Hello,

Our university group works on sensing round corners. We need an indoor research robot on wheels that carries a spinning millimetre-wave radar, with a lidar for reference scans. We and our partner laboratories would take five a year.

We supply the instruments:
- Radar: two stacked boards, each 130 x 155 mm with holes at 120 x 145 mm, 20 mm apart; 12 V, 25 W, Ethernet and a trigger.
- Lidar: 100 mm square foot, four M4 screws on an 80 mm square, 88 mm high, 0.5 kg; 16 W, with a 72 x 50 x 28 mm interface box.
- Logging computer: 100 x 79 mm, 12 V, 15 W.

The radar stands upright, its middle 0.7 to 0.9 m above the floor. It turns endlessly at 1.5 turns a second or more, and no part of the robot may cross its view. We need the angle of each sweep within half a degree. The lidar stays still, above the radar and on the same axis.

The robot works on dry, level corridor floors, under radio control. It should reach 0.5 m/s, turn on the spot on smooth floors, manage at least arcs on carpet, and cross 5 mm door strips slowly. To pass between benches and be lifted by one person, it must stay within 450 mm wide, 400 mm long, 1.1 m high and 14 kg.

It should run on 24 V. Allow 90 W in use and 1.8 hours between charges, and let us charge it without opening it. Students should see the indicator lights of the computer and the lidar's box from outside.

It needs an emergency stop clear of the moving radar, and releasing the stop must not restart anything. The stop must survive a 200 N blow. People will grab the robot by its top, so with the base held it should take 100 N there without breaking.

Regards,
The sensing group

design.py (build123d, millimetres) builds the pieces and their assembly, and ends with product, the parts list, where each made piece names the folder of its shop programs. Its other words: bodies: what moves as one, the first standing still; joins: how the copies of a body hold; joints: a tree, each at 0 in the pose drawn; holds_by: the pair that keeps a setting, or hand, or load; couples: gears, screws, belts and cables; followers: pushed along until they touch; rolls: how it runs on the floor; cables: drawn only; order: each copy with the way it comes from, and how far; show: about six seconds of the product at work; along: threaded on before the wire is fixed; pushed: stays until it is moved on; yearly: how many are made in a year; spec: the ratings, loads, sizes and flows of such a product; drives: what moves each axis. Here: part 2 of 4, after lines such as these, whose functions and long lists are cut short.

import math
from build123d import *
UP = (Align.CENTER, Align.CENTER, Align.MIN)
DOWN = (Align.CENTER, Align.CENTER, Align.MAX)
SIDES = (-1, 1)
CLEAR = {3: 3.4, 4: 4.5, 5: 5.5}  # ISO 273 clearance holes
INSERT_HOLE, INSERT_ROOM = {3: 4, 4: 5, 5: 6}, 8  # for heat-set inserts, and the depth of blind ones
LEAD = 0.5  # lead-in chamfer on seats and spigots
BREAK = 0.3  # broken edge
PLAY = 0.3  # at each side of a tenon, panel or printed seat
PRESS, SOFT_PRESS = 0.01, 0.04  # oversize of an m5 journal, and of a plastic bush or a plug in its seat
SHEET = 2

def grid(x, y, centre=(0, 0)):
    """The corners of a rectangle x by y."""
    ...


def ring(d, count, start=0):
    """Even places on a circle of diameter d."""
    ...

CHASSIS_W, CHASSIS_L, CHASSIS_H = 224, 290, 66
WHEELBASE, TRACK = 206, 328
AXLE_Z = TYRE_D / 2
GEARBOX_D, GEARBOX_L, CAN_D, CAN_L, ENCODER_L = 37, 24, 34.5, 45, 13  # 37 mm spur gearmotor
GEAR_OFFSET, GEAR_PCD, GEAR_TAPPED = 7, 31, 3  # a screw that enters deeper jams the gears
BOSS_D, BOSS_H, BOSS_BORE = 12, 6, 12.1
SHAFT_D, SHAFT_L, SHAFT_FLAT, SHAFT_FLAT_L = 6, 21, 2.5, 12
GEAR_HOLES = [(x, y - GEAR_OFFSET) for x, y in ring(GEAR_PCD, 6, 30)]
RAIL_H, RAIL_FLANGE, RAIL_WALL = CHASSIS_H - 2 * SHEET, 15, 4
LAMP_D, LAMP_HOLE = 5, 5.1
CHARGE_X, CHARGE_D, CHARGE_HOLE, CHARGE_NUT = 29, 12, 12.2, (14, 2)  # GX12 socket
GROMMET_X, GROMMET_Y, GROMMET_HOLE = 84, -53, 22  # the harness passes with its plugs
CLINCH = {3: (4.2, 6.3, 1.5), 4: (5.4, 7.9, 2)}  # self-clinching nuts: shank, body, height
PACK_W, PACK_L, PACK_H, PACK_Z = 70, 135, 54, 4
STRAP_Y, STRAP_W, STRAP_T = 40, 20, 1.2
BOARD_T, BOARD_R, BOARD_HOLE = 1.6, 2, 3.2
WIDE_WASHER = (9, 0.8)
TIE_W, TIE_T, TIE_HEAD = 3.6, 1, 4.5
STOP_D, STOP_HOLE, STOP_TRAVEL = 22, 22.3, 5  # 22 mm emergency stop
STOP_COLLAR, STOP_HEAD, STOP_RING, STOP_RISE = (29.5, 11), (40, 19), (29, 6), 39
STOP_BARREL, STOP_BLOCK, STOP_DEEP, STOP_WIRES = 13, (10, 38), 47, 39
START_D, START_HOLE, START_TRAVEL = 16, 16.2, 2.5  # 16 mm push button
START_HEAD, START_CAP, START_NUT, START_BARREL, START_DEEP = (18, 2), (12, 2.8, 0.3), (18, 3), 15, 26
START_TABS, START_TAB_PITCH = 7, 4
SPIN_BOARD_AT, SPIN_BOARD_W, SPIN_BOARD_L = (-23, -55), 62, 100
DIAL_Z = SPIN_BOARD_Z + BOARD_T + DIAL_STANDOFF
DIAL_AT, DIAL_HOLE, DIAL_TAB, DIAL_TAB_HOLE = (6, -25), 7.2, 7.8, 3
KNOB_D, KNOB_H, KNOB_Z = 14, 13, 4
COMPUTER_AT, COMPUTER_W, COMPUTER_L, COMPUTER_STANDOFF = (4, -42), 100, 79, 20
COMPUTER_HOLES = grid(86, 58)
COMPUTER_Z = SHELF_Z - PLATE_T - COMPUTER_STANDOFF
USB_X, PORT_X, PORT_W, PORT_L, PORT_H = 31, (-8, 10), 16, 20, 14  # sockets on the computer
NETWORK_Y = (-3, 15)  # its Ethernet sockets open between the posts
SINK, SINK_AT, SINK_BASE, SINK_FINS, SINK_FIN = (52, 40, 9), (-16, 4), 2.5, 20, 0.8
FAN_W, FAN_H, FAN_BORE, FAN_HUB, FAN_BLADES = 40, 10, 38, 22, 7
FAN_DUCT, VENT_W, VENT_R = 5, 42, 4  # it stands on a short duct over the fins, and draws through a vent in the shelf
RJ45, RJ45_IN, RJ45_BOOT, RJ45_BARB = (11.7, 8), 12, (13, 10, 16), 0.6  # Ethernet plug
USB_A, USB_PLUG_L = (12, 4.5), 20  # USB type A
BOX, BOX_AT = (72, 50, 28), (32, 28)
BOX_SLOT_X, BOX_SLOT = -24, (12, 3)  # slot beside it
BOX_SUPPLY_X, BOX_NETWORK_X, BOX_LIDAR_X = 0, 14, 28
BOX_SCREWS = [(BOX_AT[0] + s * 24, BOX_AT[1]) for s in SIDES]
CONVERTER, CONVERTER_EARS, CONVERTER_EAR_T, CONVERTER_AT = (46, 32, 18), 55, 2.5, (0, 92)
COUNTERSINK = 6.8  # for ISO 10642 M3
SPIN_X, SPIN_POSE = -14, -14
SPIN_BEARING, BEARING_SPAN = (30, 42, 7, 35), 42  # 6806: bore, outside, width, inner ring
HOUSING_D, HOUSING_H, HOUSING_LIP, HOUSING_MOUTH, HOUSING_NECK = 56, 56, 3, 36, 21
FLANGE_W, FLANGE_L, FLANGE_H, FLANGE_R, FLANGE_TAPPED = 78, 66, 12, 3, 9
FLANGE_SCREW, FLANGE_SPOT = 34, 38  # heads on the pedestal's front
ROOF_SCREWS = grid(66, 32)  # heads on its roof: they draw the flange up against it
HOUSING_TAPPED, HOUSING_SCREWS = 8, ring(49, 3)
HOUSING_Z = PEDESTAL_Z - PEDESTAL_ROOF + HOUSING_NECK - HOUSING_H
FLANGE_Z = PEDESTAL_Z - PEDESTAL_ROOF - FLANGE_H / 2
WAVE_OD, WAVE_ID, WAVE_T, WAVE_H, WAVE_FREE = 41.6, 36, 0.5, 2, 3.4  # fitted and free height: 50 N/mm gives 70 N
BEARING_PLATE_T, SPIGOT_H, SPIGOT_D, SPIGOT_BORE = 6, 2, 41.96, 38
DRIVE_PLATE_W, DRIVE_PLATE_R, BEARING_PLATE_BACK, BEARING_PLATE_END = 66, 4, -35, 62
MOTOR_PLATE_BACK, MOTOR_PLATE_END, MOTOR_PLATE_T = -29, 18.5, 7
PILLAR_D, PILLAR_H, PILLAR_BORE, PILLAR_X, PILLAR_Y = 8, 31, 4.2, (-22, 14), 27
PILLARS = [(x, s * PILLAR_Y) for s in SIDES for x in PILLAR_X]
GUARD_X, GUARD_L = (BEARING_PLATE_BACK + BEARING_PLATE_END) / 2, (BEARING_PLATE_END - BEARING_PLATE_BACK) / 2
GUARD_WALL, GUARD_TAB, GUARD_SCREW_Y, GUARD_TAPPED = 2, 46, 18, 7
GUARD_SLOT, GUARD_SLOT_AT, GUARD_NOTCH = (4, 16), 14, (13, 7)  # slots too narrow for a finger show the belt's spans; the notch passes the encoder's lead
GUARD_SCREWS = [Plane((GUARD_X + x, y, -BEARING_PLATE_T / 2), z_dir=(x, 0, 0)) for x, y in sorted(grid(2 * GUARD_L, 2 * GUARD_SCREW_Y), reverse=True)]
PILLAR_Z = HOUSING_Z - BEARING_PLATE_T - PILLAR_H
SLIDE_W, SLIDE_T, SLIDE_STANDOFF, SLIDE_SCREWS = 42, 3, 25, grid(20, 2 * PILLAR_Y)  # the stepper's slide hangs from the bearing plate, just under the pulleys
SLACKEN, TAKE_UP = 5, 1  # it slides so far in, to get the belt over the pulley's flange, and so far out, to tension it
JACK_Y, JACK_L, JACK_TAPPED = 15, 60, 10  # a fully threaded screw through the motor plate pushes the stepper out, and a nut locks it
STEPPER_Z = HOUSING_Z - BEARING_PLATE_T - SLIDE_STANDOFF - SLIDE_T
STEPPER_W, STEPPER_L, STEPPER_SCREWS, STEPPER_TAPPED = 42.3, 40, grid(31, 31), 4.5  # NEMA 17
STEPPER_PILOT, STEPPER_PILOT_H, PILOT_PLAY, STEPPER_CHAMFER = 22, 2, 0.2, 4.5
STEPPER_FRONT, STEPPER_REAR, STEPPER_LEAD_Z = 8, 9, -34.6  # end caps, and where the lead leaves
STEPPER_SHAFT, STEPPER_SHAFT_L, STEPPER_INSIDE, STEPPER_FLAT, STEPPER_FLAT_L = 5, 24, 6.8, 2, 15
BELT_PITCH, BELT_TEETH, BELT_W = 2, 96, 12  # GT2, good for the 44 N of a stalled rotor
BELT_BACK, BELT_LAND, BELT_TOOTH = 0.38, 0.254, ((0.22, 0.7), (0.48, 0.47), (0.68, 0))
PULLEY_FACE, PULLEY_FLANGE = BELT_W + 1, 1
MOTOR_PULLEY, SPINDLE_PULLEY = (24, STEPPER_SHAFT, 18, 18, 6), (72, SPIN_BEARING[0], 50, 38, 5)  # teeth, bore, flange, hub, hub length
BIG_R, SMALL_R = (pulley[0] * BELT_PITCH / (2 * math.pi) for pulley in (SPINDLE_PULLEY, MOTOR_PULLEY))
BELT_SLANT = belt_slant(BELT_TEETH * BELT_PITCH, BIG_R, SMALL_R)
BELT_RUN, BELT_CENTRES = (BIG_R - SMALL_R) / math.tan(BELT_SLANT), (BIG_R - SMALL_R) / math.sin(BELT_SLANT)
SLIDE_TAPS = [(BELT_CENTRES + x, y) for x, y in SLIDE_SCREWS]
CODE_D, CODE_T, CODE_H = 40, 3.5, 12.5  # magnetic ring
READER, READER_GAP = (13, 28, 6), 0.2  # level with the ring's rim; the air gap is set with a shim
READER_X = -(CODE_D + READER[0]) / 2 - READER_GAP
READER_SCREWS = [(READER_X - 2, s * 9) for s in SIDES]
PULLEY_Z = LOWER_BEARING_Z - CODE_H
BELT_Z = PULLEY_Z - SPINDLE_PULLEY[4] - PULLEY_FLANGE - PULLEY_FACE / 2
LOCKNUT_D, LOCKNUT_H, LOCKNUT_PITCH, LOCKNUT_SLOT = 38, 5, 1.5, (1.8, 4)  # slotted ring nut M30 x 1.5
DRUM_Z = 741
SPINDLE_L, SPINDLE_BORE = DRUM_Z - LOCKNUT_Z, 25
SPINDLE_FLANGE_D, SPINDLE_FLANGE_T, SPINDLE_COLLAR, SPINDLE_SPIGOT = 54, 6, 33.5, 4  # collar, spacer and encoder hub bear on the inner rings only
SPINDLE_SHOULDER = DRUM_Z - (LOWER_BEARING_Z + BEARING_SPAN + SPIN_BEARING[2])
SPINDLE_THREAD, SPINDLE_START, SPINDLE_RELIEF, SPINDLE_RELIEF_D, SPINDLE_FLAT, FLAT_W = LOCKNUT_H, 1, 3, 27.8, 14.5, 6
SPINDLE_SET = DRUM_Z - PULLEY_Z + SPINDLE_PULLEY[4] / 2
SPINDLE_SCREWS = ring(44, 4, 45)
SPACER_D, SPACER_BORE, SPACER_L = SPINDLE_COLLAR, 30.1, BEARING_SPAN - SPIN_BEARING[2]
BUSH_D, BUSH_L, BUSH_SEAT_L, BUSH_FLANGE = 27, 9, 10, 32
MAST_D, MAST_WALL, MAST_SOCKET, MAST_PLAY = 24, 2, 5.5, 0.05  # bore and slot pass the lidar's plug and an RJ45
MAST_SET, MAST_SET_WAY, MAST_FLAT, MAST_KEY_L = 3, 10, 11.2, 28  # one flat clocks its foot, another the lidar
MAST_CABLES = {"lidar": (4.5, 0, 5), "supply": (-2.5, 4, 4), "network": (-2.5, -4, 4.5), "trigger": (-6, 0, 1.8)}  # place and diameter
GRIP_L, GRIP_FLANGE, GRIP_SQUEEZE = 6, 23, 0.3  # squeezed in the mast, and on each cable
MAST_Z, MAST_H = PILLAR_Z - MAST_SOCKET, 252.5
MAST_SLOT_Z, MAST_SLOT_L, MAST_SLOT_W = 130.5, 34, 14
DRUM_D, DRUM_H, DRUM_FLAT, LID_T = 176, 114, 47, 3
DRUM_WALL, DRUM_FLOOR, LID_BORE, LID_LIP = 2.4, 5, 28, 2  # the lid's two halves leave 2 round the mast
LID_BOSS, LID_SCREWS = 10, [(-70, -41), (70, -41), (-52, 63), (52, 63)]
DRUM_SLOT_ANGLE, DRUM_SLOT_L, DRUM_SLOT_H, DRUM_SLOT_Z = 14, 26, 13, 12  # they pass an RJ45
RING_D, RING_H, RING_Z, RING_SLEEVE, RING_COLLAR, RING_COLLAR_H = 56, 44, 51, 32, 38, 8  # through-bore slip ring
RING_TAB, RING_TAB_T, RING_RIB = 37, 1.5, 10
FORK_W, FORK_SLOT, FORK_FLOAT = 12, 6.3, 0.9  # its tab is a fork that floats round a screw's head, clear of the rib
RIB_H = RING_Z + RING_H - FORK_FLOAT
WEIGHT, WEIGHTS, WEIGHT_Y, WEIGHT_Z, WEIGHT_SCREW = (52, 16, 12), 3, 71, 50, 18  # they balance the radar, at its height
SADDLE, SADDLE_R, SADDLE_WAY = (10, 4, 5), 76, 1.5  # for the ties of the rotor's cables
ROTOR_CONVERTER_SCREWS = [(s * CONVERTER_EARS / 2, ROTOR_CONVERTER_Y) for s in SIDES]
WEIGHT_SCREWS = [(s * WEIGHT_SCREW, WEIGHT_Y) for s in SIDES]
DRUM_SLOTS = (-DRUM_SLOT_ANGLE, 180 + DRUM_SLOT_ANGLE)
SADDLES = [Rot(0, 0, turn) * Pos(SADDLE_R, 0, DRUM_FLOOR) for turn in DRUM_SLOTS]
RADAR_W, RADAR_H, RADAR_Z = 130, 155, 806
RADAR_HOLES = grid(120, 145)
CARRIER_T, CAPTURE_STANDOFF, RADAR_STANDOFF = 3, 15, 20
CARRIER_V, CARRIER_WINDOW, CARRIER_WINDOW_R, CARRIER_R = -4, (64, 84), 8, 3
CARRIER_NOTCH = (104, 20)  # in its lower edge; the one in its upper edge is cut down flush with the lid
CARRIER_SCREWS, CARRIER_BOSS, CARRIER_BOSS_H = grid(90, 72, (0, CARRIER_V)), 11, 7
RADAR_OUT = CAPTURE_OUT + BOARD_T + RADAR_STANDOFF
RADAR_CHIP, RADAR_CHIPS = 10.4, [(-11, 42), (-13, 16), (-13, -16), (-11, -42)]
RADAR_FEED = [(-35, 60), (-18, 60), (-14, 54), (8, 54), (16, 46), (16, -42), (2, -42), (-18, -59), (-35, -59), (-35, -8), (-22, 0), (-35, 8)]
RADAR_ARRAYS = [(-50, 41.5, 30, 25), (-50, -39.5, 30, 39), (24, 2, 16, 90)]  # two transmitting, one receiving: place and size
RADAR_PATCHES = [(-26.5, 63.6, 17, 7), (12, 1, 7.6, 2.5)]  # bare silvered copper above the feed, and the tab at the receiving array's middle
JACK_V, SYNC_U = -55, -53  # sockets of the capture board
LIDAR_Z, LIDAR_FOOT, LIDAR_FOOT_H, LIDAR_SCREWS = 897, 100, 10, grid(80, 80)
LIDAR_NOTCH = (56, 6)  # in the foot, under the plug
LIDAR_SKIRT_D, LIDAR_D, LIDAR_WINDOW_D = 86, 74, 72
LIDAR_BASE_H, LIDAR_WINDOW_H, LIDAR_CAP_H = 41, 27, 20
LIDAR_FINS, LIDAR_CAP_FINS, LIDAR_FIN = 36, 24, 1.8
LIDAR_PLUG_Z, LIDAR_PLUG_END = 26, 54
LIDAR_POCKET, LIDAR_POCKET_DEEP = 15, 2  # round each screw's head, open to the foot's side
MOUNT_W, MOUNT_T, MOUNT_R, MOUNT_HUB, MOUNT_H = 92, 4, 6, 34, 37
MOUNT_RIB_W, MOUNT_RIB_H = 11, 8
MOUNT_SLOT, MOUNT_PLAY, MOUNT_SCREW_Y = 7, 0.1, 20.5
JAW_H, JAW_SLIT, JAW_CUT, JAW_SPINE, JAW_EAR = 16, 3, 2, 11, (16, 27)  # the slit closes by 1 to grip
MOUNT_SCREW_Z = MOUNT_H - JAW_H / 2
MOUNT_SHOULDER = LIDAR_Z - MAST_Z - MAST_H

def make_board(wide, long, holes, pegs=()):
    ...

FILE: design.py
# ---------------------------------------------------------------- spin drive


def make_housing():
    with BuildPart() as housing:
        Cylinder(HOUSING_D / 2, HOUSING_H, align=UP)
        Cylinder(SPIN_BEARING[1] / 2, HOUSING_H - HOUSING_LIP, align=UP, mode=Mode.SUBTRACT)
        Hole(HOUSING_MOUTH / 2)
        rims = housing.edges().filter_by(GeomType.CIRCLE).group_by(Axis.Z)
        chamfer(rims[0] + rims[-1], LEAD)
        with BuildSketch(Plane.XY.offset(HOUSING_H - HOUSING_NECK)):
            RectangleRounded(FLANGE_W, FLANGE_L, FLANGE_R)
            Circle(SPIN_BEARING[1] / 2 + 1, mode=Mode.SUBTRACT)
        extrude(amount=-FLANGE_H)
        with Locations(*HOUSING_SCREWS):
            Cylinder(1.5, HOUSING_TAPPED, align=UP, mode=Mode.SUBTRACT)
        with Locations(*ROOF_SCREWS):
            Hole(2)
        with Locations(*[Plane((s * FLANGE_SCREW, -FLANGE_L / 2, FLANGE_Z - HOUSING_Z), z_dir=(0, -1, 0)) for s in SIDES]):
            Hole(2, FLANGE_TAPPED)
    return housing.part


def make_spindle():
    """z = 0 is the face that carries the drum."""
    journal, collar, flange, end = SPIN_BEARING[0] / 2, SPINDLE_COLLAR / 2, SPINDLE_FLANGE_D / 2, -SPINDLE_L
    relief = end + SPINDLE_THREAD
    with BuildPart() as spindle:
        with BuildSketch(Plane.XZ):
            Polygon((0, end), (journal - SPINDLE_START, end), (journal, end + SPINDLE_START), (journal, relief), (SPINDLE_RELIEF_D / 2, relief), (SPINDLE_RELIEF_D / 2, relief + SPINDLE_RELIEF),
                    (journal, relief + SPINDLE_RELIEF), (journal, -SPINDLE_SHOULDER), (collar, -SPINDLE_SHOULDER), (collar, -SPINDLE_FLANGE_T), (flange, -SPINDLE_FLANGE_T),
                    (flange, -LEAD), (flange - LEAD, 0), (collar, 0), (collar, SPINDLE_SPIGOT - LEAD), (collar - LEAD, SPINDLE_SPIGOT), (0, SPINDLE_SPIGOT), align=None)
        revolve(axis=Axis.Z)
        with Locations((0, 0, SPINDLE_SPIGOT)):
            Hole(SPINDLE_BORE / 2)
            CounterSinkHole(BUSH_D / 2, BUSH_D / 2 + LEAD, BUSH_SEAT_L, 90)
        with Locations(*SPINDLE_SCREWS):
            Hole(2, SPINDLE_FLANGE_T)
        with Locations((SPINDLE_FLAT + 1, 0, -SPINDLE_SET)):  # flat for the pulley's set screw
            Box(2, SPINDLE_COLLAR, FLAT_W, mode=Mode.SUBTRACT)
    return spindle.part


def make_bearing_spacer():
    with BuildPart() as spacer:
        Cylinder(SPACER_D / 2, SPACER_L, align=UP)
        Hole(SPACER_BORE / 2)
        chamfer(spacer.edges().filter_by(GeomType.CIRCLE), BREAK)
    return spacer.part


def make_bearing_plate():
    """Its top lies on z = 0; the spigot enters the housing and carries the lower bearing's outer ring."""
    with BuildPart() as plate:
        with BuildSketch():
            with Locations((GUARD_X, 0)):
                RectangleRounded(2 * GUARD_L, DRIVE_PLATE_W, DRIVE_PLATE_R)
        extrude(amount=-BEARING_PLATE_T)
        Cylinder(SPIGOT_D / 2, SPIGOT_H, align=UP)
        chamfer(plate.edges().group_by(Axis.Z)[-1], LEAD)
        Hole(SPIGOT_BORE / 2)
        for places, d in ((HOUSING_SCREWS, CLEAR[3]), (PILLARS, 4), (READER_SCREWS + SLIDE_TAPS, 3)):
            with Locations(*places):
                Hole(d / 2)
        with Locations(*GUARD_SCREWS):
            Hole(1.5, GUARD_TAPPED)
    return plate.part


def make_motor_plate():
    """Its top lies on z = 0, with the mast's socket at the origin. It ends beside the stepper, on which its jack screw bears."""
    long = MOTOR_PLATE_END - MOTOR_PLATE_BACK
    with BuildPart() as plate:
        with BuildSketch():
            with Locations((MOTOR_PLATE_BACK + long / 2, 0)):
                RectangleRounded(long, DRIVE_PLATE_W, DRIVE_PLATE_R)
        extrude(amount=-MOTOR_PLATE_T)
        CounterSinkHole(MAST_D / 2, MAST_D / 2 + LEAD, MAST_SOCKET, 90)
        Hole(MAST_D / 2 - MAST_WALL)
        with Locations(*PILLARS):
            Hole(PILLAR_BORE / 2)
        with Locations(Plane((MOTOR_PLATE_BACK, 0, -MAST_SET), z_dir=(-1, 0, 0))):
            CounterBoreHole(1.5, CLEAR[3] / 2, MAST_SET_WAY, -MOTOR_PLATE_BACK)
        with Locations(Plane((MOTOR_PLATE_BACK, JACK_Y, -MOTOR_PLATE_T / 2), z_dir=(-1, 0, 0))):
            CounterBoreHole(1.5, CLEAR[3] / 2, long - JACK_TAPPED, long)
    return plate.part


def make_slide_blank():
    with BuildPart() as slide:
        with BuildSketch():
            RectangleRounded(SLIDE_W, DRIVE_PLATE_W, DRIVE_PLATE_R)
            Circle((STEPPER_PILOT + PILOT_PLAY) / 2, mode=Mode.SUBTRACT)
            with Locations(*STEPPER_SCREWS):
                Circle(CLEAR[3] / 2, mode=Mode.SUBTRACT)
            with Locations(*[(x + (SLACKEN - TAKE_UP) / 2, y) for x, y in SLIDE_SCREWS]):
                SlotCenterToCenter(SLACKEN + TAKE_UP, CLEAR[3], mode=Mode.SUBTRACT)
        extrude(amount=SLIDE_T)
    return slide.part


def make_stepper_slide():
    """Carries the stepper, with the screws' heads sunk under the belt; its own four screws lock it from below, and free neither mast nor pillars."""
    with BuildPart() as slide:
        add(make_slide_blank())
        with Locations(*[(x, y, SLIDE_T) for x, y in STEPPER_SCREWS]):
            CounterSinkHole(CLEAR[3] / 2, COUNTERSINK / 2, SLIDE_T, 90)
    return slide.part


def make_pillar():
    with BuildPart() as pillar:
        Cylinder(PILLAR_D / 2, PILLAR_H, align=UP)
        chamfer(pillar.edges().filter_by(GeomType.CIRCLE), BREAK)
        Hole(PILLAR_BORE / 2)
    return pillar.part


def make_belt_guard():
    """One of two halves that keep fingers from belt and pulleys. They go on from the ends once the belt is set; the origin is the middle of the bearing plate's top."""
    wide, top, high = 2 * (PILLAR_Y + PILLAR_D / 2 + PLAY), -BEARING_PLATE_T - PLAY, SLIDE_STANDOFF - 2 * PLAY
    belt = BELT_Z - HOUSING_Z
    with BuildPart() as guard:
        with BuildSketch(Plane.XY.offset(top)):
            RectangleRounded(2 * (GUARD_L + GUARD_WALL), wide + 2 * GUARD_WALL, DRIVE_PLATE_R + GUARD_WALL)
            RectangleRounded(2 * GUARD_L, wide, DRIVE_PLATE_R, mode=Mode.SUBTRACT)
        extrude(amount=-high)
        split(bisect_by=Plane.YZ.offset(PLAY))
        with Locations((GUARD_L, 0)):
            Box(GUARD_WALL, GUARD_TAB, -top, align=(Align.MIN, Align.CENTER, Align.MAX))
        with BuildSketch(Plane.YZ.offset(GUARD_L)):
            with Locations((0, -BEARING_PLATE_T / 2)), GridLocations(2 * GUARD_SCREW_Y, 0, 2, 1):
                Circle(CLEAR[3] / 2)
            with Locations((0, belt + GUARD_WALL)), GridLocations(2 * GUARD_SLOT_AT, 0, 2, 1):
                SlotOverall(*GUARD_SLOT[::-1], rotation=90)
        extrude(amount=GUARD_WALL, mode=Mode.SUBTRACT)
        with BuildSketch(Plane.XZ):
            with Locations((GUARD_SLOT_AT, belt + GUARD_WALL)):
                SlotOverall(*GUARD_SLOT[::-1], rotation=90)
        extrude(amount=wide, both=True, mode=Mode.SUBTRACT)
        with Locations((GUARD_X - READER_X, -wide / 2, top)):
            Box(GUARD_NOTCH[0], 4 * GUARD_WALL, GUARD_NOTCH[1], align=DOWN, mode=Mode.SUBTRACT)
    return guard.part


def make_mast():
    with BuildPart() as mast:
        Cylinder((MAST_D - MAST_PLAY) / 2, MAST_H, align=UP)
        chamfer(mast.edges().filter_by(GeomType.CIRCLE), LEAD)
        Hole(MAST_D / 2 - MAST_WALL)
        with BuildSketch(Plane.YZ):
            with Locations((0, MAST_SLOT_Z)):
                SlotOverall(MAST_SLOT_L, MAST_SLOT_W, rotation=90)
        extrude(amount=-MAST_D, mode=Mode.SUBTRACT)
        for z, long in ((0, FLAT_W), (MAST_H - MAST_KEY_L, MAST_KEY_L)):  # flats for the set screw and the lidar's mount
            with Locations((-MAST_FLAT - 1, 0, z)):
                Box(2, MAST_D, long, align=UP, mode=Mode.SUBTRACT)
    return mast.part


# ---------------------------------------------------------------- rotor


def drum_plan(inset):
    """The drum's outline: a circle with one flat, toward -y."""
    with BuildSketch() as plan:
        Circle(DRUM_D / 2 - inset)
        with Locations((0, inset - DRUM_FLAT)):
            Rectangle(DRUM_D, DRUM_D, align=(Align.CENTER, Align.MAX), mode=Mode.SUBTRACT)
        fillet(plan.vertices().group_by(Axis.Y)[0], 6 - inset)
    return plan.sketch


def make_drum():
    high = DRUM_H - LID_T
    with BuildPart() as drum:
        extrude(drum_plan(0), high)
        extrude(Pos(0, 0, DRUM_FLOOR) * drum_plan(DRUM_WALL), high, mode=Mode.SUBTRACT)
        with Locations(*LID_SCREWS):
            Cylinder(LID_BOSS / 2, high, align=UP)
        with Locations(*[(x, y, high) for x, y in LID_SCREWS]):
            Hole(INSERT_HOLE[3] / 2, INSERT_ROOM)
        with Locations((0, (-DRUM_FLAT + 1 - RING_TAB + RING_RIB / 2) / 2)):  # rib that turns the slip ring's housing
            Box(RING_RIB, DRUM_FLAT - 1 - RING_TAB + RING_RIB / 2, RIB_H, align=UP)
        with Locations((0, -RING_TAB, RIB_H)):
            Hole(INSERT_HOLE[3] / 2, INSERT_ROOM)
        with Locations(Plane((0, -DRUM_FLAT, RING_Z - RING_COLLAR_H / 2), z_dir=(0, -1, 0))):  # way for the key to the slip ring's set screw
            Hole(CLEAR[5] / 2, DRUM_FLAT)
        with Locations(*[(x, 1 - DRUM_FLAT) for x in {x for x, _ in CARRIER_SCREWS}]):
            Box(CARRIER_BOSS, CARRIER_BOSS_H - 1, high - 2 * LID_LIP, align=(Align.CENTER, Align.MIN, Align.MIN))
        with Locations(*[Plane((u, -DRUM_FLAT, RADAR_Z - DRUM_Z + v), z_dir=(0, -1, 0)) for u, v in CARRIER_SCREWS]):
            Hole(INSERT_HOLE[4] / 2, CARRIER_BOSS_H)
        with Locations((0, WEIGHT_Y)):  # plinth of the trim weights
            Box(*WEIGHT[:2], WEIGHT_Z, align=UP)
        with Locations(*[(x, y, WEIGHT_Z) for x, y in WEIGHT_SCREWS]):
            Hole(INSERT_HOLE[4] / 2, INSERT_ROOM + 3)
        with Locations(*SADDLES):
            Box(*SADDLE, align=UP)
            Box(TIE_W + 1, SADDLE[1], SADDLE_WAY, align=UP, mode=Mode.SUBTRACT)
        for turn in DRUM_SLOTS:
            with BuildSketch(Plane.YZ.rotated((0, 0, turn)).offset(DRUM_D / 2)):
                with Locations((0, DRUM_SLOT_Z)):
                    SlotOverall(DRUM_SLOT_L, DRUM_SLOT_H)
            extrude(amount=-2 * DRUM_WALL, mode=Mode.SUBTRACT)
        with Locations(Plane.XY.rotated((180, 0, 0))):
            CounterSinkHole(SPINDLE_COLLAR / 2 + PLAY, SPINDLE_COLLAR / 2 + PLAY + LEAD, None, 90)
        for places, d in ((SPINDLE_SCREWS, CLEAR[4]), (ROTOR_CONVERTER_SCREWS, INSERT_HOLE[3])):
            with Locations(*places):
                Cylinder(d / 2, DRUM_FLOOR, align=UP, mode=Mode.SUBTRACT)
    return drum.part


def make_drum_lid(side):
    """One half, on that side of x = 0; the halves close round the mast, and each slides off under the lidar."""
    with BuildPart() as lid:
        extrude(drum_plan(0), LID_T)
        chamfer(lid.edges().group_by(Axis.Z)[-1], LEAD)
        with BuildSketch():
            add(drum_plan(DRUM_WALL + 0.3))
            add(drum_plan(DRUM_WALL + 0.3 + LID_LIP), mode=Mode.SUBTRACT)
            with Locations(*LID_SCREWS):
                Circle(LID_BOSS / 2 + 2, mode=Mode.SUBTRACT)
        extrude(amount=-LID_LIP)
        Hole(LID_BORE / 2)
        with Locations(*LID_SCREWS):
            Hole(CLEAR[3] / 2)
        split(bisect_by=Plane((side * PLAY / 2, 0, 0), z_dir=(side, 0, 0)))
    return lid.part


def make_trim_weight():
    with BuildPart() as weight:
        Box(*WEIGHT, align=UP)
        with GridLocations(2 * WEIGHT_SCREW, 0, 2, 1):
            Hole(CLEAR[4] / 2)
    return weight.part


def make_radar_carrier():
    with BuildPart() as carrier:
        with BuildSketch() as plan:
            Rectangle(RADAR_W, RADAR_H)
            with Locations((0, CARRIER_NOTCH[1] - 1.5 * RADAR_H), (0, DRUM_Z + DRUM_H - RADAR_Z)):
                Rectangle(CARRIER_NOTCH[0], RADAR_H, align=(Align.CENTER, Align.MIN), mode=Mode.SUBTRACT)
            fillet(plan.vertices(), CARRIER_R)
            with Locations((0, CARRIER_V)):
                RectangleRounded(*CARRIER_WINDOW, CARRIER_WINDOW_R, mode=Mode.SUBTRACT)
            with Locations(*CARRIER_SCREWS):
                Circle(CLEAR[4] / 2, mode=Mode.SUBTRACT)
            with Locations(*RADAR_HOLES):
                Circle(CLEAR[3] / 2, mode=Mode.SUBTRACT)
        extrude(amount=CARRIER_T)
    return carrier.part


def make_lidar_mount():
    """Its top lies on z = 0. A closed collar sits on the mast's end; under it two jaws on a spine clamp the mast and its flat."""
    with BuildPart() as mount:
        with BuildSketch():
            RectangleRounded(MOUNT_W, MOUNT_W, MOUNT_R)
        extrude(amount=-MOUNT_T)
        with BuildSketch():
            for turn in (45, -45):
                SlotCenterToCenter(2 * math.hypot(*LIDAR_SCREWS[0]), MOUNT_RIB_W, rotation=turn)
        extrude(amount=-MOUNT_RIB_H)
        Cylinder(MOUNT_HUB / 2, MOUNT_H, align=DOWN)
        with Locations((0, 0, -MOUNT_H)):
            Box(*JAW_EAR, JAW_H, align=(Align.CENTER, Align.MIN, Align.MIN))
        with BuildSketch(Plane.XY.offset(-MOUNT_H)):
            Circle(MAST_D / 2 + MOUNT_PLAY)
            with Locations((-MAST_FLAT - MOUNT_PLAY, 0)):
                Rectangle(MAST_D, MAST_D, align=(Align.MAX, Align.CENTER), mode=Mode.SUBTRACT)
        extrude(amount=MOUNT_H - MOUNT_SHOULDER, mode=Mode.SUBTRACT)
        chamfer(mount.faces().sort_by(Axis.Z)[0].inner_wires()[0].edges(), LEAD)
        Hole(MAST_D / 2 - MAST_WALL)
        Box(MOUNT_SLOT, MOUNT_W, MOUNT_SHOULDER, align=(Align.CENTER, Align.MIN, Align.MAX), mode=Mode.SUBTRACT)  # for the cable
        with Locations((0, 0, -MOUNT_H)):
            Box(JAW_SLIT, MOUNT_W, JAW_H, align=(Align.CENTER, Align.MIN, Align.MIN), mode=Mode.SUBTRACT)
        with Locations((0, -JAW_SPINE, JAW_H - MOUNT_H)):  # the cross cut frees the jaws
            Box(MOUNT_W, MOUNT_W, JAW_CUT, align=(Align.CENTER, Align.MIN, Align.MIN), mode=Mode.SUBTRACT)
        with Locations(Plane.YZ.shift_origin((0, MOUNT_SCREW_Y, -MOUNT_SCREW_Z))):
            Hole(CLEAR[4] / 2)
        with Locations(*LIDAR_SCREWS):
            Hole(INSERT_HOLE[4] / 2)
    return mount.part


# ---------------------------------------------------------------- bought units


def make_gearmotor():
    """Its face lies on z = 0, with the output shaft on the z axis."""
    back = GEARBOX_L + CAN_L + ENCODER_L
    with BuildPart() as motor:
        with Locations((0, -GEAR_OFFSET)):
            Cylinder(GEARBOX_D / 2, GEARBOX_L, align=DOWN)
            Cylinder(CAN_D / 2, GEARBOX_L + CAN_L, align=DOWN)
            Cylinder(CAN_D / 2 - 1, back, align=DOWN)  # encoder cap
        with Locations((0, -GEAR_OFFSET, -back)):
            Box(13, 4, 4, align=UP, mode=Mode.SUBTRACT)  # six-way socket
        Cylinder(BOSS_D / 2, BOSS_H, align=UP)
        Hole(SHAFT_D / 2 + 0.03, BOSS_H)
        Cylinder(SHAFT_D / 2 + 0.03, BOSS_H, align=UP, mode=Mode.SUBTRACT)
        with Locations(*GEAR_HOLES):
            Cylinder(1.5, GEAR_TAPPED, align=DOWN, mode=Mode.SUBTRACT)
    return motor.part


def make_flatted_shaft(d, length, inside, flat, flat_l):
    with BuildPart() as shaft:
        with Locations((0, 0, -inside)):
            Cylinder(d / 2, inside + length, align=UP)
        chamfer(shaft.edges().group_by(Axis.Z)[-1], 0.4)
        with Locations((0, flat, length)):
            Box(d, d, flat_l, align=(Align.CENTER, Align.MIN, Align.MAX), mode=Mode.SUBTRACT)
    return shaft.part


def make_sleeve(bore, outside, high, edge=0):
    """Bearing rings, washers, windows and clinch standoffs, standing on z = 0."""
    with BuildPart() as sleeve:
        Cylinder(outside / 2, high, align=UP)
        if edge:
            chamfer(sleeve.edges().filter_by(GeomType.CIRCLE), edge)
        Hole(bore / 2)
    return sleeve.part


def make_ball_track(bore, outside, width, inner, play=0):
    """A bearing's row of balls, as one ring."""
    with BuildPart() as track:
        with Locations((0, 0, width / 2)):
            Torus(inner / 2, (outside - bore) / 7 + play)
    return track.part


def make_inner_ring(bore, outside, width, inner):
    with BuildPart() as race:
        add(make_sleeve(bore, inner, width))
        add(make_ball_track(bore, outside, width, inner))
    return race.part


def make_outer_ring(bore, outside, width, inner):
    with BuildPart() as race:
        add(make_sleeve(inner + 0.1, outside, width, BREAK))
        add(make_ball_track(bore, outside, width, inner, 0.02), mode=Mode.SUBTRACT)
    return race.part


def make_stepper_section(top, long):
    with BuildPart() as section:
        with Locations((0, 0, top)):
            Box(STEPPER_W, STEPPER_W, long, align=DOWN)
        chamfer(section.edges().filter_by(Axis.Z), STEPPER_CHAMFER)
    return section.part


def make_stepper_caps():
    with BuildPart() as caps:
        add(make_stepper_section(0, STEPPER_FRONT))
        Cylinder(STEPPER_PILOT / 2, STEPPER_PILOT_H, align=UP)
        with Locations((0, 0, STEPPER_PILOT_H)):
            CounterBoreHole(STEPPER_SHAFT / 2 + 0.1, 0.9 * STEPPER_SHAFT, 0.6, STEPPER_PILOT_H + STEPPER_FRONT - 1)
        with Locations(*STEPPER_SCREWS):
            Hole(1.5, STEPPER_TAPPED)
        add(make_stepper_section(STEPPER_REAR - STEPPER_L, STEPPER_REAR))
        with Locations((0, -STEPPER_W / 2, STEPPER_LEAD_Z)):
            Box(6.3, 4, 2.7, mode=Mode.SUBTRACT)  # the lead comes out here
        with Locations((0, 0, -STEPPER_L)), Locations(*STEPPER_SCREWS):
            Cylinder(2.8, 1.2, align=UP, mode=Mode.SUBTRACT)
    return caps.part


def make_pulley(teeth, bore, flange, hub, hub_l):
    """The hub's end lies on z = 0, with the set screw along x."""
    tips = teeth * BELT_PITCH / (2 * math.pi) - BELT_LAND
    with BuildPart() as pulley:
        with BuildSketch(Plane.XY.offset(hub_l + PULLEY_FLANGE)):
            Circle(tips)
            with PolarLocations(tips, teeth):
                Polygon((0.3, 0.75), (-0.75, 0.4), (-0.75, -0.4), (0.3, -0.75), align=None, mode=Mode.SUBTRACT)
        extrude(amount=PULLEY_FACE)
        Cylinder(hub / 2, hub_l, align=UP)
        with Locations((0, 0, hub_l), (0, 0, hub_l + PULLEY_FLANGE + PULLEY_FACE)):
            Cylinder(flange / 2, PULLEY_FLANGE, align=UP)
        Hole(bore / 2 + 0.01)
        with Locations(Plane.YZ.shift_origin((0, 0, hub_l / 2))):
            Cylinder(1.5, hub, align=UP, mode=Mode.SUBTRACT)
    return pulley.part


def on_belt(s, out):
    """The point that lies s along the pitch line from the back of the large pulley, and so far outside it."""
    side, s = math.copysign(1, s), abs(s)
    wrap = BIG_R * (math.pi / 2 + BELT_SLANT)
    run = min(max(s - wrap, 0), BELT_RUN)
    angle = math.pi - min(s, wrap) / BIG_R - max(s - wrap - BELT_RUN, 0) / SMALL_R
    centre, radius = BELT_CENTRES * run / BELT_RUN, BIG_R + (SMALL_R - BIG_R) * run / BELT_RUN + out
    return centre + radius * math.cos(angle), side * radius * math.sin(angle)


def make_belt():
    tooth = [(-u, h) for u, h in BELT_TOOTH[::-1]] + list(BELT_TOOTH)
    half, wrap = BELT_TEETH * BELT_PITCH / 2, BIG_R * (math.pi / 2 + BELT_SLANT)
    back = [on_belt(s, BELT_BACK) for s in (-wrap, 0, wrap, wrap + BELT_RUN, half, -wrap - BELT_RUN)]
    with BuildPart() as belt:
        with BuildSketch():
            with BuildLine():
                ThreePointArc(*back[:3])
                Line(*back[2:4])
                ThreePointArc(*back[3:])
                Line(back[-1], back[0])
            make_face()
            Polygon(*[on_belt(k * BELT_PITCH - half + u, -BELT_LAND - h) for k in range(BELT_TEETH) for u, h in tooth][::-1], align=None, mode=Mode.SUBTRACT)
        extrude(amount=BELT_W / 2, both=True)
    return belt.part


def make_wave_washer():
    wave = (WAVE_H - WAVE_T) / 2
    rims = [Edge.make_spline([(x, y, wave + wave * math.cos(3 * math.atan2(y, x))) for x, y in ring(d, 36)], periodic=True) for d in (WAVE_ID, WAVE_OD)]
    with BuildPart() as washer:
        extrude(Face.make_surface_from_curves(*rims), amount=WAVE_T, dir=(0, 0, 1))
    return washer.part


def make_locknut():
    with BuildPart() as nut:
        Cylinder(LOCKNUT_D / 2, LOCKNUT_H, align=UP)
        chamfer(nut.edges().filter_by(GeomType.CIRCLE), BREAK)
        Hole(SPIN_BEARING[0] / 2)
        with PolarLocations(LOCKNUT_D / 2, 6):
            Box(2 * LOCKNUT_SLOT[0], LOCKNUT_SLOT[1], LOCKNUT_H, align=UP, mode=Mode.SUBTRACT)
    return nut.part


def make_code_ring():
    with BuildPart() as code:
        Cylinder(CODE_D / 2, CODE_T, align=UP)
        Cylinder(SPINDLE_COLLAR / 2, CODE_H, align=UP)
        Hole(SPIN_BEARING[0] / 2 + 0.01)
    return code.part


def make_reader():
    with BuildPart() as reader:
        with Locations((READER_X, 0)):
            Box(*READER, align=DOWN)
        fillet(reader.edges().filter_by(Axis.Z), 1.5)
        with Locations(*READER_SCREWS):
            Hole(CLEAR[3] / 2)
    return reader.part


def make_mast_bush():
    with BuildPart() as bush:
        Cylinder((BUSH_D + SOFT_PRESS) / 2, BUSH_L, align=DOWN)
        chamfer(bush.edges().group_by(Axis.Z)[0], LEAD)
        Cylinder(BUSH_FLANGE / 2, 1, align=UP)
        Hole(MAST_D / 2 + 0.04)
    return bush.part


def make_cable_grip():
    with BuildPart() as grip:
        Cylinder((MAST_D + GRIP_SQUEEZE) / 2 - MAST_WALL, GRIP_L, align=UP)
        chamfer(grip.edges().group_by(Axis.Z)[-1], LEAD)
        Cylinder(GRIP_FLANGE / 2, 1.5, align=DOWN)
        for x, y, d in MAST_CABLES.values():
            with Locations((x, y)):
                Hole((d - GRIP_SQUEEZE) / 2)
    return grip.part


def make_cable_tie(wide, high, corner):
    """Drawn shut round a bundle along x; the loop hangs from z = 0."""
    with BuildPart() as tie:
        with BuildSketch(Plane.YZ) as loop:
            Rectangle(wide, high, align=(Align.CENTER, Align.MAX))
            fillet(loop.vertices().group_by(Axis.Y)[0], corner)
            inside = loop.sketch_local
            offset(amount=TIE_T)
            add(inside, mode=Mode.SUBTRACT)
        extrude(amount=TIE_W / 2, both=True)
        with Locations((0, 0, -high)):
            Box(TIE_HEAD + 1, TIE_HEAD, TIE_HEAD, align=DOWN)
    return tie.part


def make_slip_ring_sleeve():
    with BuildPart() as sleeve:
        Cylinder(RING_SLEEVE / 2, RING_H, align=UP)
        Cylinder(RING_COLLAR / 2, RING_COLLAR_H, align=DOWN)
        Hole(MAST_D / 2 + 0.03)
        with Locations(Plane.YZ.shift_origin((0, 0, -RING_COLLAR_H / 2))):
            Cylinder(2, RING_COLLAR, align=UP, mode=Mode.SUBTRACT)
    return sleeve.part


def make_slip_ring_housing():
    with BuildPart() as housing:
        with Locations((0, 0, 0.5)):
            Cylinder(RING_D / 2, RING_H - 0.5 + RING_TAB_T, align=UP)
        with BuildSketch(Plane.XY.offset(RING_H)):
            Rectangle(FORK_W, RING_TAB + RING_RIB / 2, align=(Align.CENTER, Align.MAX))
            with Locations((0, -RING_TAB - RING_RIB / 2)):
                SlotCenterToCenter(RING_RIB + 2, FORK_SLOT, rotation=90, mode=Mode.SUBTRACT)
        extrude(amount=RING_TAB_T)
        Cylinder(RING_SLEEVE / 2 + 0.05, RING_H + 0.1, align=UP, mode=Mode.SUBTRACT)
        Hole(MAST_D / 2 + 1)
    return housing.part


def make_radar_board():
    with BuildPart() as board:
        add(make_board(RADAR_W, RADAR_H, RADAR_HOLES))
        with Locations((0, 0, BOARD_T)):
            for centre, size, across, high in (((-54, 4), (3, 2, 1), 4, 7), ((44, -4), (2, 3, 1), 3, 8), ((52, -54), (2, 2, 2.5), 3, 3), ((59, -2), (3, 5, 1.5), 1, 11)):
                with Locations(centre), GridLocations(size[0] + 2, size[1] + 3, across, high):
                    Box(*size, align=UP)  # supply parts and headers
            with Locations(*[(u + RADAR_CHIP / 2 + 2.4, v) for u, v in RADAR_CHIPS]), GridLocations(0, 3, 1, 3):
                Box(2, 1.2, 0.8, align=UP)  # capacitors beside each chip
            with Locations((-44, RADAR_H / 2 - 8)), GridLocations(6, 0, 3, 1):
                Box(2, 3, 1.5, align=UP)  # test points
        with Locations((-45, 0), (45, 0)):
            Box(6, 60, RADAR_STANDOFF / 2, align=DOWN)  # board-to-board plugs
    return board.part


def make_radar_feed():
    with BuildPart() as feed:
        with BuildSketch() as plan:
            Polygon(*RADAR_FEED[::-1], align=None)
            fillet(plan.vertices(), 2)
            with Locations(*[(u + 2, v) for u, v in RADAR_CHIPS]):
                RectangleRounded(RADAR_CHIP + 6, RADAR_CHIP + 2, 1, mode=Mode.SUBTRACT)
            u, v, wide, high = RADAR_PATCHES[1]
            with Locations((u + 1, v)):
                Rectangle(wide + 2.4, high + 0.4, mode=Mode.SUBTRACT)
        extrude(amount=0.3)
    return feed.part


def make_radar_antennas():
    with BuildPart() as antennas:
        for u, v, wide, high in RADAR_ARRAYS:
            with Locations((u, v)):
                Box(wide - 0.4, high, 0.3, align=UP)
                with GridLocations(0, 3.9, 1, int(high / 3.9)):
                    Box(wide - 4, 1.6, 0.5, align=UP)
        for u, v, wide, high in RADAR_PATCHES:
            with Locations((u, v)):
                Box(wide, high, 0.3, align=UP)
    return antennas.part


def make_block(wide, long, high, edge=0):
    """Chips, lamps and sealed cases, standing on z = 0."""
    with BuildPart() as block:
        Box(wide, long, high, align=UP)
        if edge:
            fillet(block.edges().filter_by(Axis.Z), edge)
    return block.part

def make_capture_board():
    with BuildPart() as board:
        add(make_board(RADAR_W, RADAR_H, RADAR_HOLES))
        with Locations((-45, 0, BOARD_T), (45, 0, BOARD_T)):
            Box(6, 60, RADAR_STANDOFF / 2, align=UP)  # board-to-board sockets
        with Locations((0, 10)):
            Box(40, 40, 10, align=DOWN)  # processor's heat sink
        with Locations((7 - RADAR_W / 2, JACK_V)):
            Box(14, 9, 11, align=DOWN)  # 5.5 x 2.1 barrel socket
        with Locations(Plane((SYNC_U, RADAR_H / 2 - 1.5, -3), z_dir=(0, 1, 0))):
            Cylinder(4, 12, align=UP)  # trigger socket, with its coupling nut
            with Locations((0, 0, 6)):
                Cylinder(6, 4, align=UP)
        with Locations((RADAR_W / 2 - 5, 12, BOARD_T)), GridLocations(0, 15, 1, 7):
            Box(6, 8, 3, align=UP)  # chokes and headers along the edge
    return board.part


def make_network_socket():
    """Shielded RJ45 socket with its plug latched in, which leaves along x."""
    with BuildPart() as socket:
        Box(21, 16, 13.5, align=(Align.MAX, Align.CENTER, Align.MAX))
        with Locations((0, 0, -7)):
            Box(16, 13, 10, align=(Align.MIN, Align.CENTER, Align.CENTER))
    return socket.part


def make_lidar_base():
    core = LIDAR_D / 2 - 3
    with BuildPart() as fin:
        with BuildSketch(Plane.XZ):
            Polygon((core - 1, LIDAR_FOOT_H), (LIDAR_SKIRT_D / 2, LIDAR_FOOT_H), (LIDAR_D / 2, LIDAR_BASE_H - 1), (core - 1, LIDAR_BASE_H - 1), align=None)
        extrude(amount=LIDAR_FIN / 2, both=True)
    with BuildPart() as base:
        with BuildSketch():
            RectangleRounded(LIDAR_FOOT, LIDAR_FOOT, 8)
            with Locations((0, LIDAR_FOOT / 2)):
                RectangleRounded(LIDAR_NOTCH[0], 2 * LIDAR_NOTCH[1], 3, mode=Mode.SUBTRACT)
        extrude(amount=LIDAR_FOOT_H)
        chamfer(base.edges().group_by(Axis.Z)[-1], 1)
        Cylinder(core, LIDAR_BASE_H, align=UP)
        with Locations((0, 0, LIDAR_BASE_H)):
            Cylinder(LIDAR_D / 2 + 0.3, 2, align=DOWN)
        with Locations(*[Rot(0, 0, 90 + 360 * k / LIDAR_FINS) for k in range(2, LIDAR_FINS - 1)]):
            add(fin.part)
        with Locations((0, 0, LIDAR_BASE_H)):
            Hole(5.05, 10)
        with Locations(*[(x, y, LIDAR_FOOT_H) for x, y in LIDAR_SCREWS]):
            Hole(CLEAR[4] / 2)
        with BuildSketch(Plane.XY.offset(LIDAR_FOOT_H)):
            with Locations(*[(x + math.copysign(LIDAR_POCKET / 2, x), y) for x, y in LIDAR_SCREWS]):
                SlotCenterToCenter(LIDAR_POCKET, LIDAR_POCKET)
        extrude(amount=-LIDAR_POCKET_DEEP, mode=Mode.SUBTRACT)
    return base.part


def make_lidar_plug():
    with BuildPart() as plug:
        Cylinder(7.5, 12, align=UP)
        Cylinder(5, LIDAR_PLUG_END - LIDAR_D / 2 + 3, align=UP)
        chamfer(plug.edges().group_by(Axis.Z)[-1], 1.5)
        with BuildSketch(Plane.XY.offset(9)):  # fluted locking ring
            Circle(8.5)
            with PolarLocations(8.5, 12):
                Circle(0.8, mode=Mode.SUBTRACT)
        extrude(amount=4)
        Hole(2.6)
    return plug.part


def make_lidar_cap():
    with BuildPart() as fin:
        with BuildSketch(Plane.XZ) as blade:
            Polygon((8, 1), (LIDAR_D / 2 - 0.3, 1), (LIDAR_D / 2 - 0.3, LIDAR_CAP_H), (20, LIDAR_CAP_H), (8, LIDAR_CAP_H - 6), align=None)
            fillet(blade.vertices().group_by(Axis.X)[-1].sort_by(Axis.Y)[-1], 3)
        extrude(amount=LIDAR_FIN / 2, both=True)
    with BuildPart() as cap:
        Cylinder(LIDAR_D / 2, 3, align=UP)
        Cylinder(LIDAR_D / 2 - 5, LIDAR_CAP_H / 2, align=UP)
        with PolarLocations(0, LIDAR_CAP_FINS):
            add(fin.part)
    return cap.part


def make_lidar_turret():
    with BuildPart() as turret:
        with Locations((0, 0, 1)):
            Cylinder(LIDAR_WINDOW_D / 2 - 4, LIDAR_WINDOW_H - 2, align=UP)
        Cylinder(5, 19.8)
        with Locations(*[Plane((x, 4 - LIDAR_WINDOW_D / 2, LIDAR_WINDOW_H / 2), z_dir=(0, -1, 0)) for x in (-11, 11)]):
            Hole(9, 10)  # sending and receiving lens
    return turret.part


def make_computer():
    """Its board hangs from z = 0, with the parts on top."""
    with BuildPart() as computer:
        with Locations((0, 0, -BOARD_T)):
            add(make_board(COMPUTER_W, COMPUTER_L, COMPUTER_HOLES))
        with Locations(SINK_AT):
            Box(*SINK[:2], SINK_BASE, align=UP)
            with GridLocations(0, (SINK[1] - SINK_FIN) / (SINK_FINS - 1), 1, SINK_FINS):
                Box(SINK[0], SINK_FIN, SINK[2], align=UP)
    return computer.part


def make_fan_frame():
    """Blows down through its duct into the fins."""
    with BuildPart() as frame:
        with Locations((0, 0, -FAN_DUCT)):
            add(make_block(FAN_W, FAN_W, FAN_DUCT + FAN_H, 3))
        Hole(FAN_BORE / 2)
        with BuildSketch():
            Circle(FAN_HUB / 2)
            for turn in (45, -45):
                Rectangle(FAN_W, 2, rotation=turn)
        extrude(amount=1.5)
        Cylinder(3, FAN_H - 3, align=UP)
    return frame.part


def make_fan_rotor():
    with BuildPart() as rotor:
        with Locations((0, 0, 2)):
            Cylinder(FAN_HUB / 2, FAN_H - 2.5, align=UP)
        with Locations((0, 0, FAN_H / 2 + 0.75)), PolarLocations((FAN_HUB + FAN_BORE) / 4 - 1.5, FAN_BLADES):
            Box((FAN_BORE - FAN_HUB) / 2 + 1, 10, 0.8, rotation=(35, 0, 0))
        Cylinder(3.05, FAN_H - 2.9, align=UP, mode=Mode.SUBTRACT)
    return rotor.part


def make_network_plug(play=0):
    """An RJ45 with its boot and the barb of its latch; it enters along -z. With play, it is its socket's hollow."""
    with BuildPart() as plug:
        Box(RJ45[0] + 2 * play, RJ45[1] + 2 * play, RJ45_IN, align=DOWN)
        with BuildSketch(Plane.YZ):
            Polygon((RJ45[1] / 2, -2), (RJ45[1] / 2, -RJ45_IN + 2), (RJ45[1] / 2 + RJ45_BARB, -RJ45_IN / 2), (RJ45[1] / 2 + RJ45_BARB, -2), align=None)
        extrude(amount=3 + play, both=True)
        Box(*RJ45_BOOT, align=UP)
    return plug.part


def make_computer_ports():
    front = [Plane((x, -COMPUTER_L / 2, PORT_H / 2), (1, 0, 0), (0, -1, 0)) for x in (*PORT_X, USB_X)]
    side = [Plane((COMPUTER_W / 2, y, PORT_H / 2), (0, 1, 0), (1, 0, 0)) for y in NETWORK_Y]
    with BuildPart() as ports:
        with Locations(*front, *side):
            Box(PORT_W, PORT_H, PORT_L, align=DOWN)
        with Locations(*front):
            Box(USB_A[0], USB_A[1] - SOFT_PRESS, 10, align=DOWN, mode=Mode.SUBTRACT)
        with Locations(*side):
            add(make_network_plug(0.05), mode=Mode.SUBTRACT)
    return ports.part


def make_usb_plug():
    with BuildPart() as plug:
        Box(15, 9, USB_PLUG_L, align=UP)
        fillet(plug.edges().filter_by(Axis.Z), 2)
        Box(*USB_A, 9, align=DOWN)
    return plug.part


def make_interface_box():
    with BuildPart() as box:
        add(make_block(*BOX, 4))
        fillet(box.edges().group_by(Axis.Z)[-1], 1.5)
        with Locations(*[(x - BOX_AT[0], 0) for x, _ in BOX_SCREWS]):
            Cylinder(1.5, 7, align=UP, mode=Mode.SUBTRACT)
        with Locations(Plane.XZ.shift_origin((BOX_NETWORK_X, 0, BOX[2] / 2)).offset(BOX[1] / 2)):
            add(make_network_plug(0.05), mode=Mode.SUBTRACT)
        with BuildSketch(Plane.XZ.shift_origin((BOX_SLOT_X, 0, BOX[2] / 2)).offset(BOX[1] / 2)):
            SlotOverall(*BOX_SLOT)
        extrude(amount=-3, mode=Mode.SUBTRACT)
    return box.part


def make_converter():
    with BuildPart() as converter:
        add(make_block(*CONVERTER, 2))
        with Locations((0, 0, CONVERTER[2])), GridLocations(0, 4, 1, 7):
            Box(CONVERTER[0], 2, 3, align=DOWN, mode=Mode.SUBTRACT)
        with BuildSketch():
            SlotCenterToCenter(CONVERTER_EARS, 9)
        extrude(amount=CONVERTER_EAR_T)
        with GridLocations(CONVERTER_EARS, 0, 2, 1):
            Hole(CLEAR[3] / 2)
    return converter.part


def make_strap():
    with BuildPart() as strap:
        with BuildSketch(Plane.XZ):
            with Locations((0, (PACK_Z + PACK_H + STRAP_T + 0.2) / 2)):
                high = PACK_Z + PACK_H - STRAP_T - 0.2
                RectangleRounded(PACK_W + 2 * STRAP_T, high + 2 * STRAP_T, STRAP_T)
                Rectangle(PACK_W, high, mode=Mode.SUBTRACT)
        extrude(amount=STRAP_W / 2, both=True)
    return strap.part


def make_dial():
    with BuildPart() as dial:
        Cylinder(8.25, 8.5, align=DOWN)
        with Locations((0, 8, -3)):
            Box(14, 16, 1.4)  # track board with its three lugs
        Cylinder(3.5, 7, align=UP)
        Cylinder(3.05, 7, align=UP, mode=Mode.SUBTRACT)
        with Locations((DIAL_TAB, 0, 0.5)):
            Box(0.9, 2.4, 2)
    return dial.part


def make_knob():
    with BuildPart() as knob:
        Cylinder(KNOB_D / 2, KNOB_H, align=UP)
        chamfer(knob.edges().group_by(Axis.Z)[-1], 0.6)
        with PolarLocations(KNOB_D / 2, 18):
            Cylinder(0.5, KNOB_H, align=UP, mode=Mode.SUBTRACT)
        Cylinder(6, 3.5, align=UP, mode=Mode.SUBTRACT)
        with Locations((0, 0, -KNOB_Z)):
            add(make_flatted_shaft(6, 15, 0, 1.5, 7), mode=Mode.SUBTRACT)
    return knob.part


def make_stop_body():
    with BuildPart() as body:
        Cylinder(STOP_COLLAR[0] / 2, STOP_COLLAR[1], align=UP)
        fillet(body.edges().group_by(Axis.Z)[-1], 1.2)
        Cylinder(STOP_D / 2, STOP_BARREL, align=DOWN)
        with Locations((0, 0, STOP_COLLAR[1])):
            Hole(9.15, STOP_TRAVEL + 1)
    return body.part


def make_stop_head():
    with BuildPart() as head:
        with Locations((0, 0, STOP_RISE)):
            Cylinder(STOP_HEAD[0] / 2, STOP_HEAD[1], align=DOWN)
            fillet(head.edges().group_by(Axis.Z)[-1], STOP_HEAD[1] / 2)
            fillet(head.edges().group_by(Axis.Z)[0], 1.5)
            Cylinder(9, STOP_RISE - STOP_COLLAR[1] + 1, align=DOWN)
    return head.part


def make_stop_contacts():
    """Two break contacts; the wires go in at the blocks' ends."""
    with BuildPart() as contacts:
        with Locations((0, 0, -STOP_BARREL - 6)):
            add(make_block(STOP_COLLAR[0], STOP_COLLAR[0], 6, 2))
        with Locations((0, 0, -STOP_DEEP)), GridLocations(STOP_BLOCK[0], 0, 2, 1):
            Box(STOP_BLOCK[0] - 0.3, STOP_BLOCK[1], STOP_DEEP - STOP_BARREL - 6, align=UP)
        with Locations((0, 0, -STOP_WIRES)), GridLocations(*STOP_BLOCK, 2, 2):
            Box(4.5, 12, 4.5, mode=Mode.SUBTRACT)
    return contacts.part


def make_start_body():
    with BuildPart() as body:
        Cylinder(START_HEAD[0] / 2, START_HEAD[1], align=UP)
        chamfer(body.edges().group_by(Axis.Z)[-1], 0.8)
        Cylinder(START_D / 2, START_BARREL, align=DOWN)
        Cylinder(START_D / 2 - 1, START_DEEP, align=DOWN)
        with Locations((0, 0, -START_DEEP)), GridLocations(START_TAB_PITCH, 0, 3, 1):
            Box(0.5, 2.8, START_TABS, align=DOWN)
        with Locations((0, 0, START_HEAD[1])):
            Hole(START_CAP[0] / 2 + 0.1, 2 * START_TRAVEL + 0.1)
    return body.part


def make_start_cap():
    d, high, proud = START_CAP
    with BuildPart() as cap:
        with Locations((0, 0, START_HEAD[1] + proud)):
            Cylinder(d / 2, high, align=DOWN)
        fillet(cap.edges().group_by(Axis.Z)[-1], 0.25)
    return cap.part


def make_panel_nut(d, flats, high, z):
    with BuildPart() as nut:
        with Locations((0, 0, z)):
            add(make_nut(d, flats, high))
    return nut.part


def make_stop_nut():
    """As it sits behind a panel of sheet."""
    d, high = STOP_RING
    with BuildPart() as nut:
        with BuildSketch(Plane.XY.offset(-SHEET)):
            Circle(d / 2)
            Circle(STOP_D / 2, mode=Mode.SUBTRACT)
            with PolarLocations(d / 2, 12):
                Circle(d / 20, mode=Mode.SUBTRACT)
        extrude(amount=-high)
    return nut.part


def make_rocker_switch():
    with BuildPart() as switch:
        Box(21, 15, 2, align=UP)
        Box(19, 12.7, 11, align=DOWN)
        with Locations((-3.5, 0, -11), (3.5, 0, -11)):
            Box(0.8, 4.8, 6, align=DOWN)
        with BuildSketch(Plane.XZ):
            Polygon((-8.3, 2), (8.3, 2), (8.3, 5), (0, 3), (-8.3, 3), align=None)
        extrude(amount=5, both=True)
        with BuildSketch(Plane.XZ):  # sprung wings
            Polygon((9, -SHEET), (10.1, -SHEET - 0.1), (9, -9), align=None)
            mirror(about=Plane.YZ)
        extrude(amount=3, both=True)
    return switch.part


def make_charge_socket():
    """Its flange lies behind the panel, on z = 0; the key sits in the bore."""
    with BuildPart() as socket:
        Cylinder(CHARGE_D / 2, 9.5, align=UP)
        Cylinder(CHARGE_D / 2, 6.5, align=DOWN)
        Cylinder(7.5, 2, align=DOWN)
        with Locations((0, 0, 9.5)):
            Hole(4.8, 8)
            with Locations((0, 4.6)):
                Box(1.5, 1.2, 8, align=DOWN)
        with Locations((0, 0, -10)), GridLocations(5.4, 0, 2, 1):
            Cylinder(0.5, 17.5, align=UP)
    return socket.part


def make_lamp():
    with BuildPart() as lamp:
        Cylinder(LAMP_D / 2, 8.6, align=UP)
        fillet(lamp.edges().group_by(Axis.Z)[-1], 2.4)
        Cylinder(2.9, 1, align=UP)
        Box(3, 0.5, 4, align=DOWN)
    return lamp.part


def make_grommet():
    """A snap-in bushing: four barbed fingers spring out under the sheet."""
    hole, bore = GROMMET_HOLE / 2 - 0.05, GROMMET_HOLE / 2 - 1
    with BuildPart() as grommet:
        with BuildSketch(Plane.XZ):
            Polygon((bore, 1), (bore, -8), (hole - 0.2, -8), (hole + 0.5, -SHEET - 1), (hole + 0.5, -SHEET), (hole, -SHEET), (hole, 0), (hole + 1.5, 0), (hole + 1.5, 1),
                    (hole + 1, 1.6), (bore + 0.6, 1.6), align=None)
        revolve(axis=Axis.Z)
        with PolarLocations(hole, 4):
            Box(4, 2, 8, align=DOWN, mode=Mode.SUBTRACT)
    return grommet.part


def make_screw(standard, d, length):
    """The face that bears on the work lies on z = 0, and the shank points down."""
    head, high = {"ISO4762": ({3: 5.5, 4: 7, 5: 8.5}[d], d), "ISO7380": (1.9 * d, 0.55 * d), "ISO10642": (2.24 * d, 0), "ISO4026": (d, 0)}[standard]
    key = {"ISO4762": d - 1 + 0.5 * (d == 3), "ISO4026": d / 2}.get(standard, d / 2 + 0.5)
    with BuildPart() as screw:
        Cylinder(d / 2, length, align=DOWN)
        chamfer(screw.edges().group_by(Axis.Z)[0], 0.12 * d)
        if standard == "ISO10642":
            Cone(d / 2, head / 2, (head - d) / 2, align=DOWN)
        elif high:
            Cylinder(head / 2, high, align=UP)
            fillet(screw.edges().group_by(Axis.Z)[-1], 0.85 * high if standard == "ISO7380" else 0.1 * d)
        with BuildSketch(Plane.XY.offset(high)):
            RegularPolygon(key / 2, 6, major_radius=False)
        extrude(amount=-0.4 * d, mode=Mode.SUBTRACT)
    return screw.part


def make_flanged_screw(d, length):
    with BuildPart() as screw:
        with Locations((0, 0, 0.2 * d)):
            add(make_screw("ISO7380", d, length + 0.2 * d))
        Cylinder(1.17 * d, 0.2 * d, align=UP)
    return screw.part


def make_washer_screw(length):
    """An M3 button head whose captive washer lies on z = 0."""
    with BuildPart() as screw:
        with Locations((0, 0, WIDE_WASHER[1])):
            add(make_screw("ISO7380", 3, length))
        Cylinder(WIDE_WASHER[0] / 2, WIDE_WASHER[1], align=UP)
    return screw.part


def make_thumb_screw():
    with BuildPart() as screw:
        Cylinder(8, 3.5, align=UP)
        with PolarLocations(8, 30):
            Box(0.6, 0.6, 3.5, rotation=(0, 0, 45), align=UP, mode=Mode.SUBTRACT)
        Cylinder(2, 8, align=DOWN)
    return screw.part


def make_nut(d, flats, high):
    """Nuts and female standoffs, standing on z = 0."""
    with BuildPart() as nut:
        with BuildSketch():
            RegularPolygon(flats / 2, 6, major_radius=False)
            Circle(d / 2, mode=Mode.SUBTRACT)
        extrude(amount=high)
    return nut.part


def make_lock_nut(d, flats, metal, high):
    with BuildPart() as nut:
        add(make_nut(d, flats, metal))
        with Locations((0, 0, metal)):
            add(make_sleeve(d, 0.94 * flats, high - metal))  # collar with the nylon ring
    return nut.part


def make_male_standoff(high):
    with BuildPart() as standoff:
        with BuildSketch():
            RegularPolygon(2.75, 6, major_radius=False)
        extrude(amount=high)
        Cylinder(1.5, 6, align=DOWN)
        with Locations((0, 0, high)):
            Hole(1.5, 7)
    return standoff.part


def make_clinch_nut(d):
    shank, body, high = CLINCH[d]
    with BuildPart() as nut:
        Cylinder(body / 2, high, align=UP)
        Cylinder(shank / 2, 0.9, align=DOWN)
        Hole(d / 2)
    return nut.part


def make_insert(d, length):
    with BuildPart() as insert:
        Cylinder(d / 2 + 0.5, length, align=DOWN)
        Hole(d / 2)
    return insert.part


# ---------------------------------------------------------------- assembly

FLIP = Rot(180, 0, 0)


def at(places, z, under=False):
    """Upright places at height z; under: upside down."""
    return [Pos(x, y, z) * (FLIP if under else Pos()) for x, y in places]


def facing(point, way):
    return Plane(point, z_dir=way).location


WHEEL_NAMES = ("front right wheel", "front left wheel", "rear right wheel", "rear left wheel")
CORNERS = grid(2, 2)
MOTORS = [Plane((sx * (CHASSIS_W / 2 - RAIL_WALL), sy * WHEELBASE / 2, AXLE_Z), (0, 0, -sx * sy), (sx, 0, 0)).location for sx, sy in CORNERS]
SEATS = [motor * Pos(0, 0, RAIL_WALL) for motor in MOTORS]
WHEELS = [seat * Pos(0, 0, (TRACK - CHASSIS_W) / 2) for seat in SEATS]
RAILS = [Plane((s * CHASSIS_W / 2, 0, AXLE_Z), (0, -s, 0), (-s, 0, 0)).location for s in SIDES]
ENDS = [Plane((0, s * CHASSIS_L / 2, AXLE_Z), (-s, 0, 0), (0, s, 0)).location for s in SIDES]
SPIN = Pos(SPIN_X, 0, 0)
ROTOR = Location((SPIN_X, 0, DRUM_Z), (0, 0, SPIN_POSE))
HEAD = ROTOR * Location((0, 0, RADAR_Z - DRUM_Z), (90, 0, 0))
RADAR_FACE = HEAD * Pos(0, 0, RADAR_OUT + BOARD_T)
LIDAR = SPIN * Pos(0, 0, LIDAR_Z)
CLAMP_EARS = [LIDAR * facing((s * JAW_EAR[0] / 2, MOUNT_SCREW_Y, -MOUNT_SCREW_Z), (s, 0, 0)) for s in SIDES]
STEPPER = SPIN * Pos(BELT_CENTRES, 0, STEPPER_Z)
JACK = SPIN * facing((MOTOR_PLATE_BACK, JACK_Y, PILLAR_Z - MOTOR_PLATE_T / 2), (-1, 0, 0))
MOTOR_PULLEY_AT = SPIN * Location((BELT_CENTRES, 0, BELT_Z + PULLEY_FACE / 2 + PULLEY_FLANGE + MOTOR_PULLEY[4]), (0, 0, 90)) * FLIP
SPINDLE_PULLEY_AT = SPIN * Location((0, 0, PULLEY_Z), (0, 0, SPIN_POSE)) * FLIP
DIAL = Pos(*SPIN_BOARD_AT, DIAL_Z) * Pos(*DIAL_AT)
COMPUTER = Pos(*COMPUTER_AT, COMPUTER_Z)
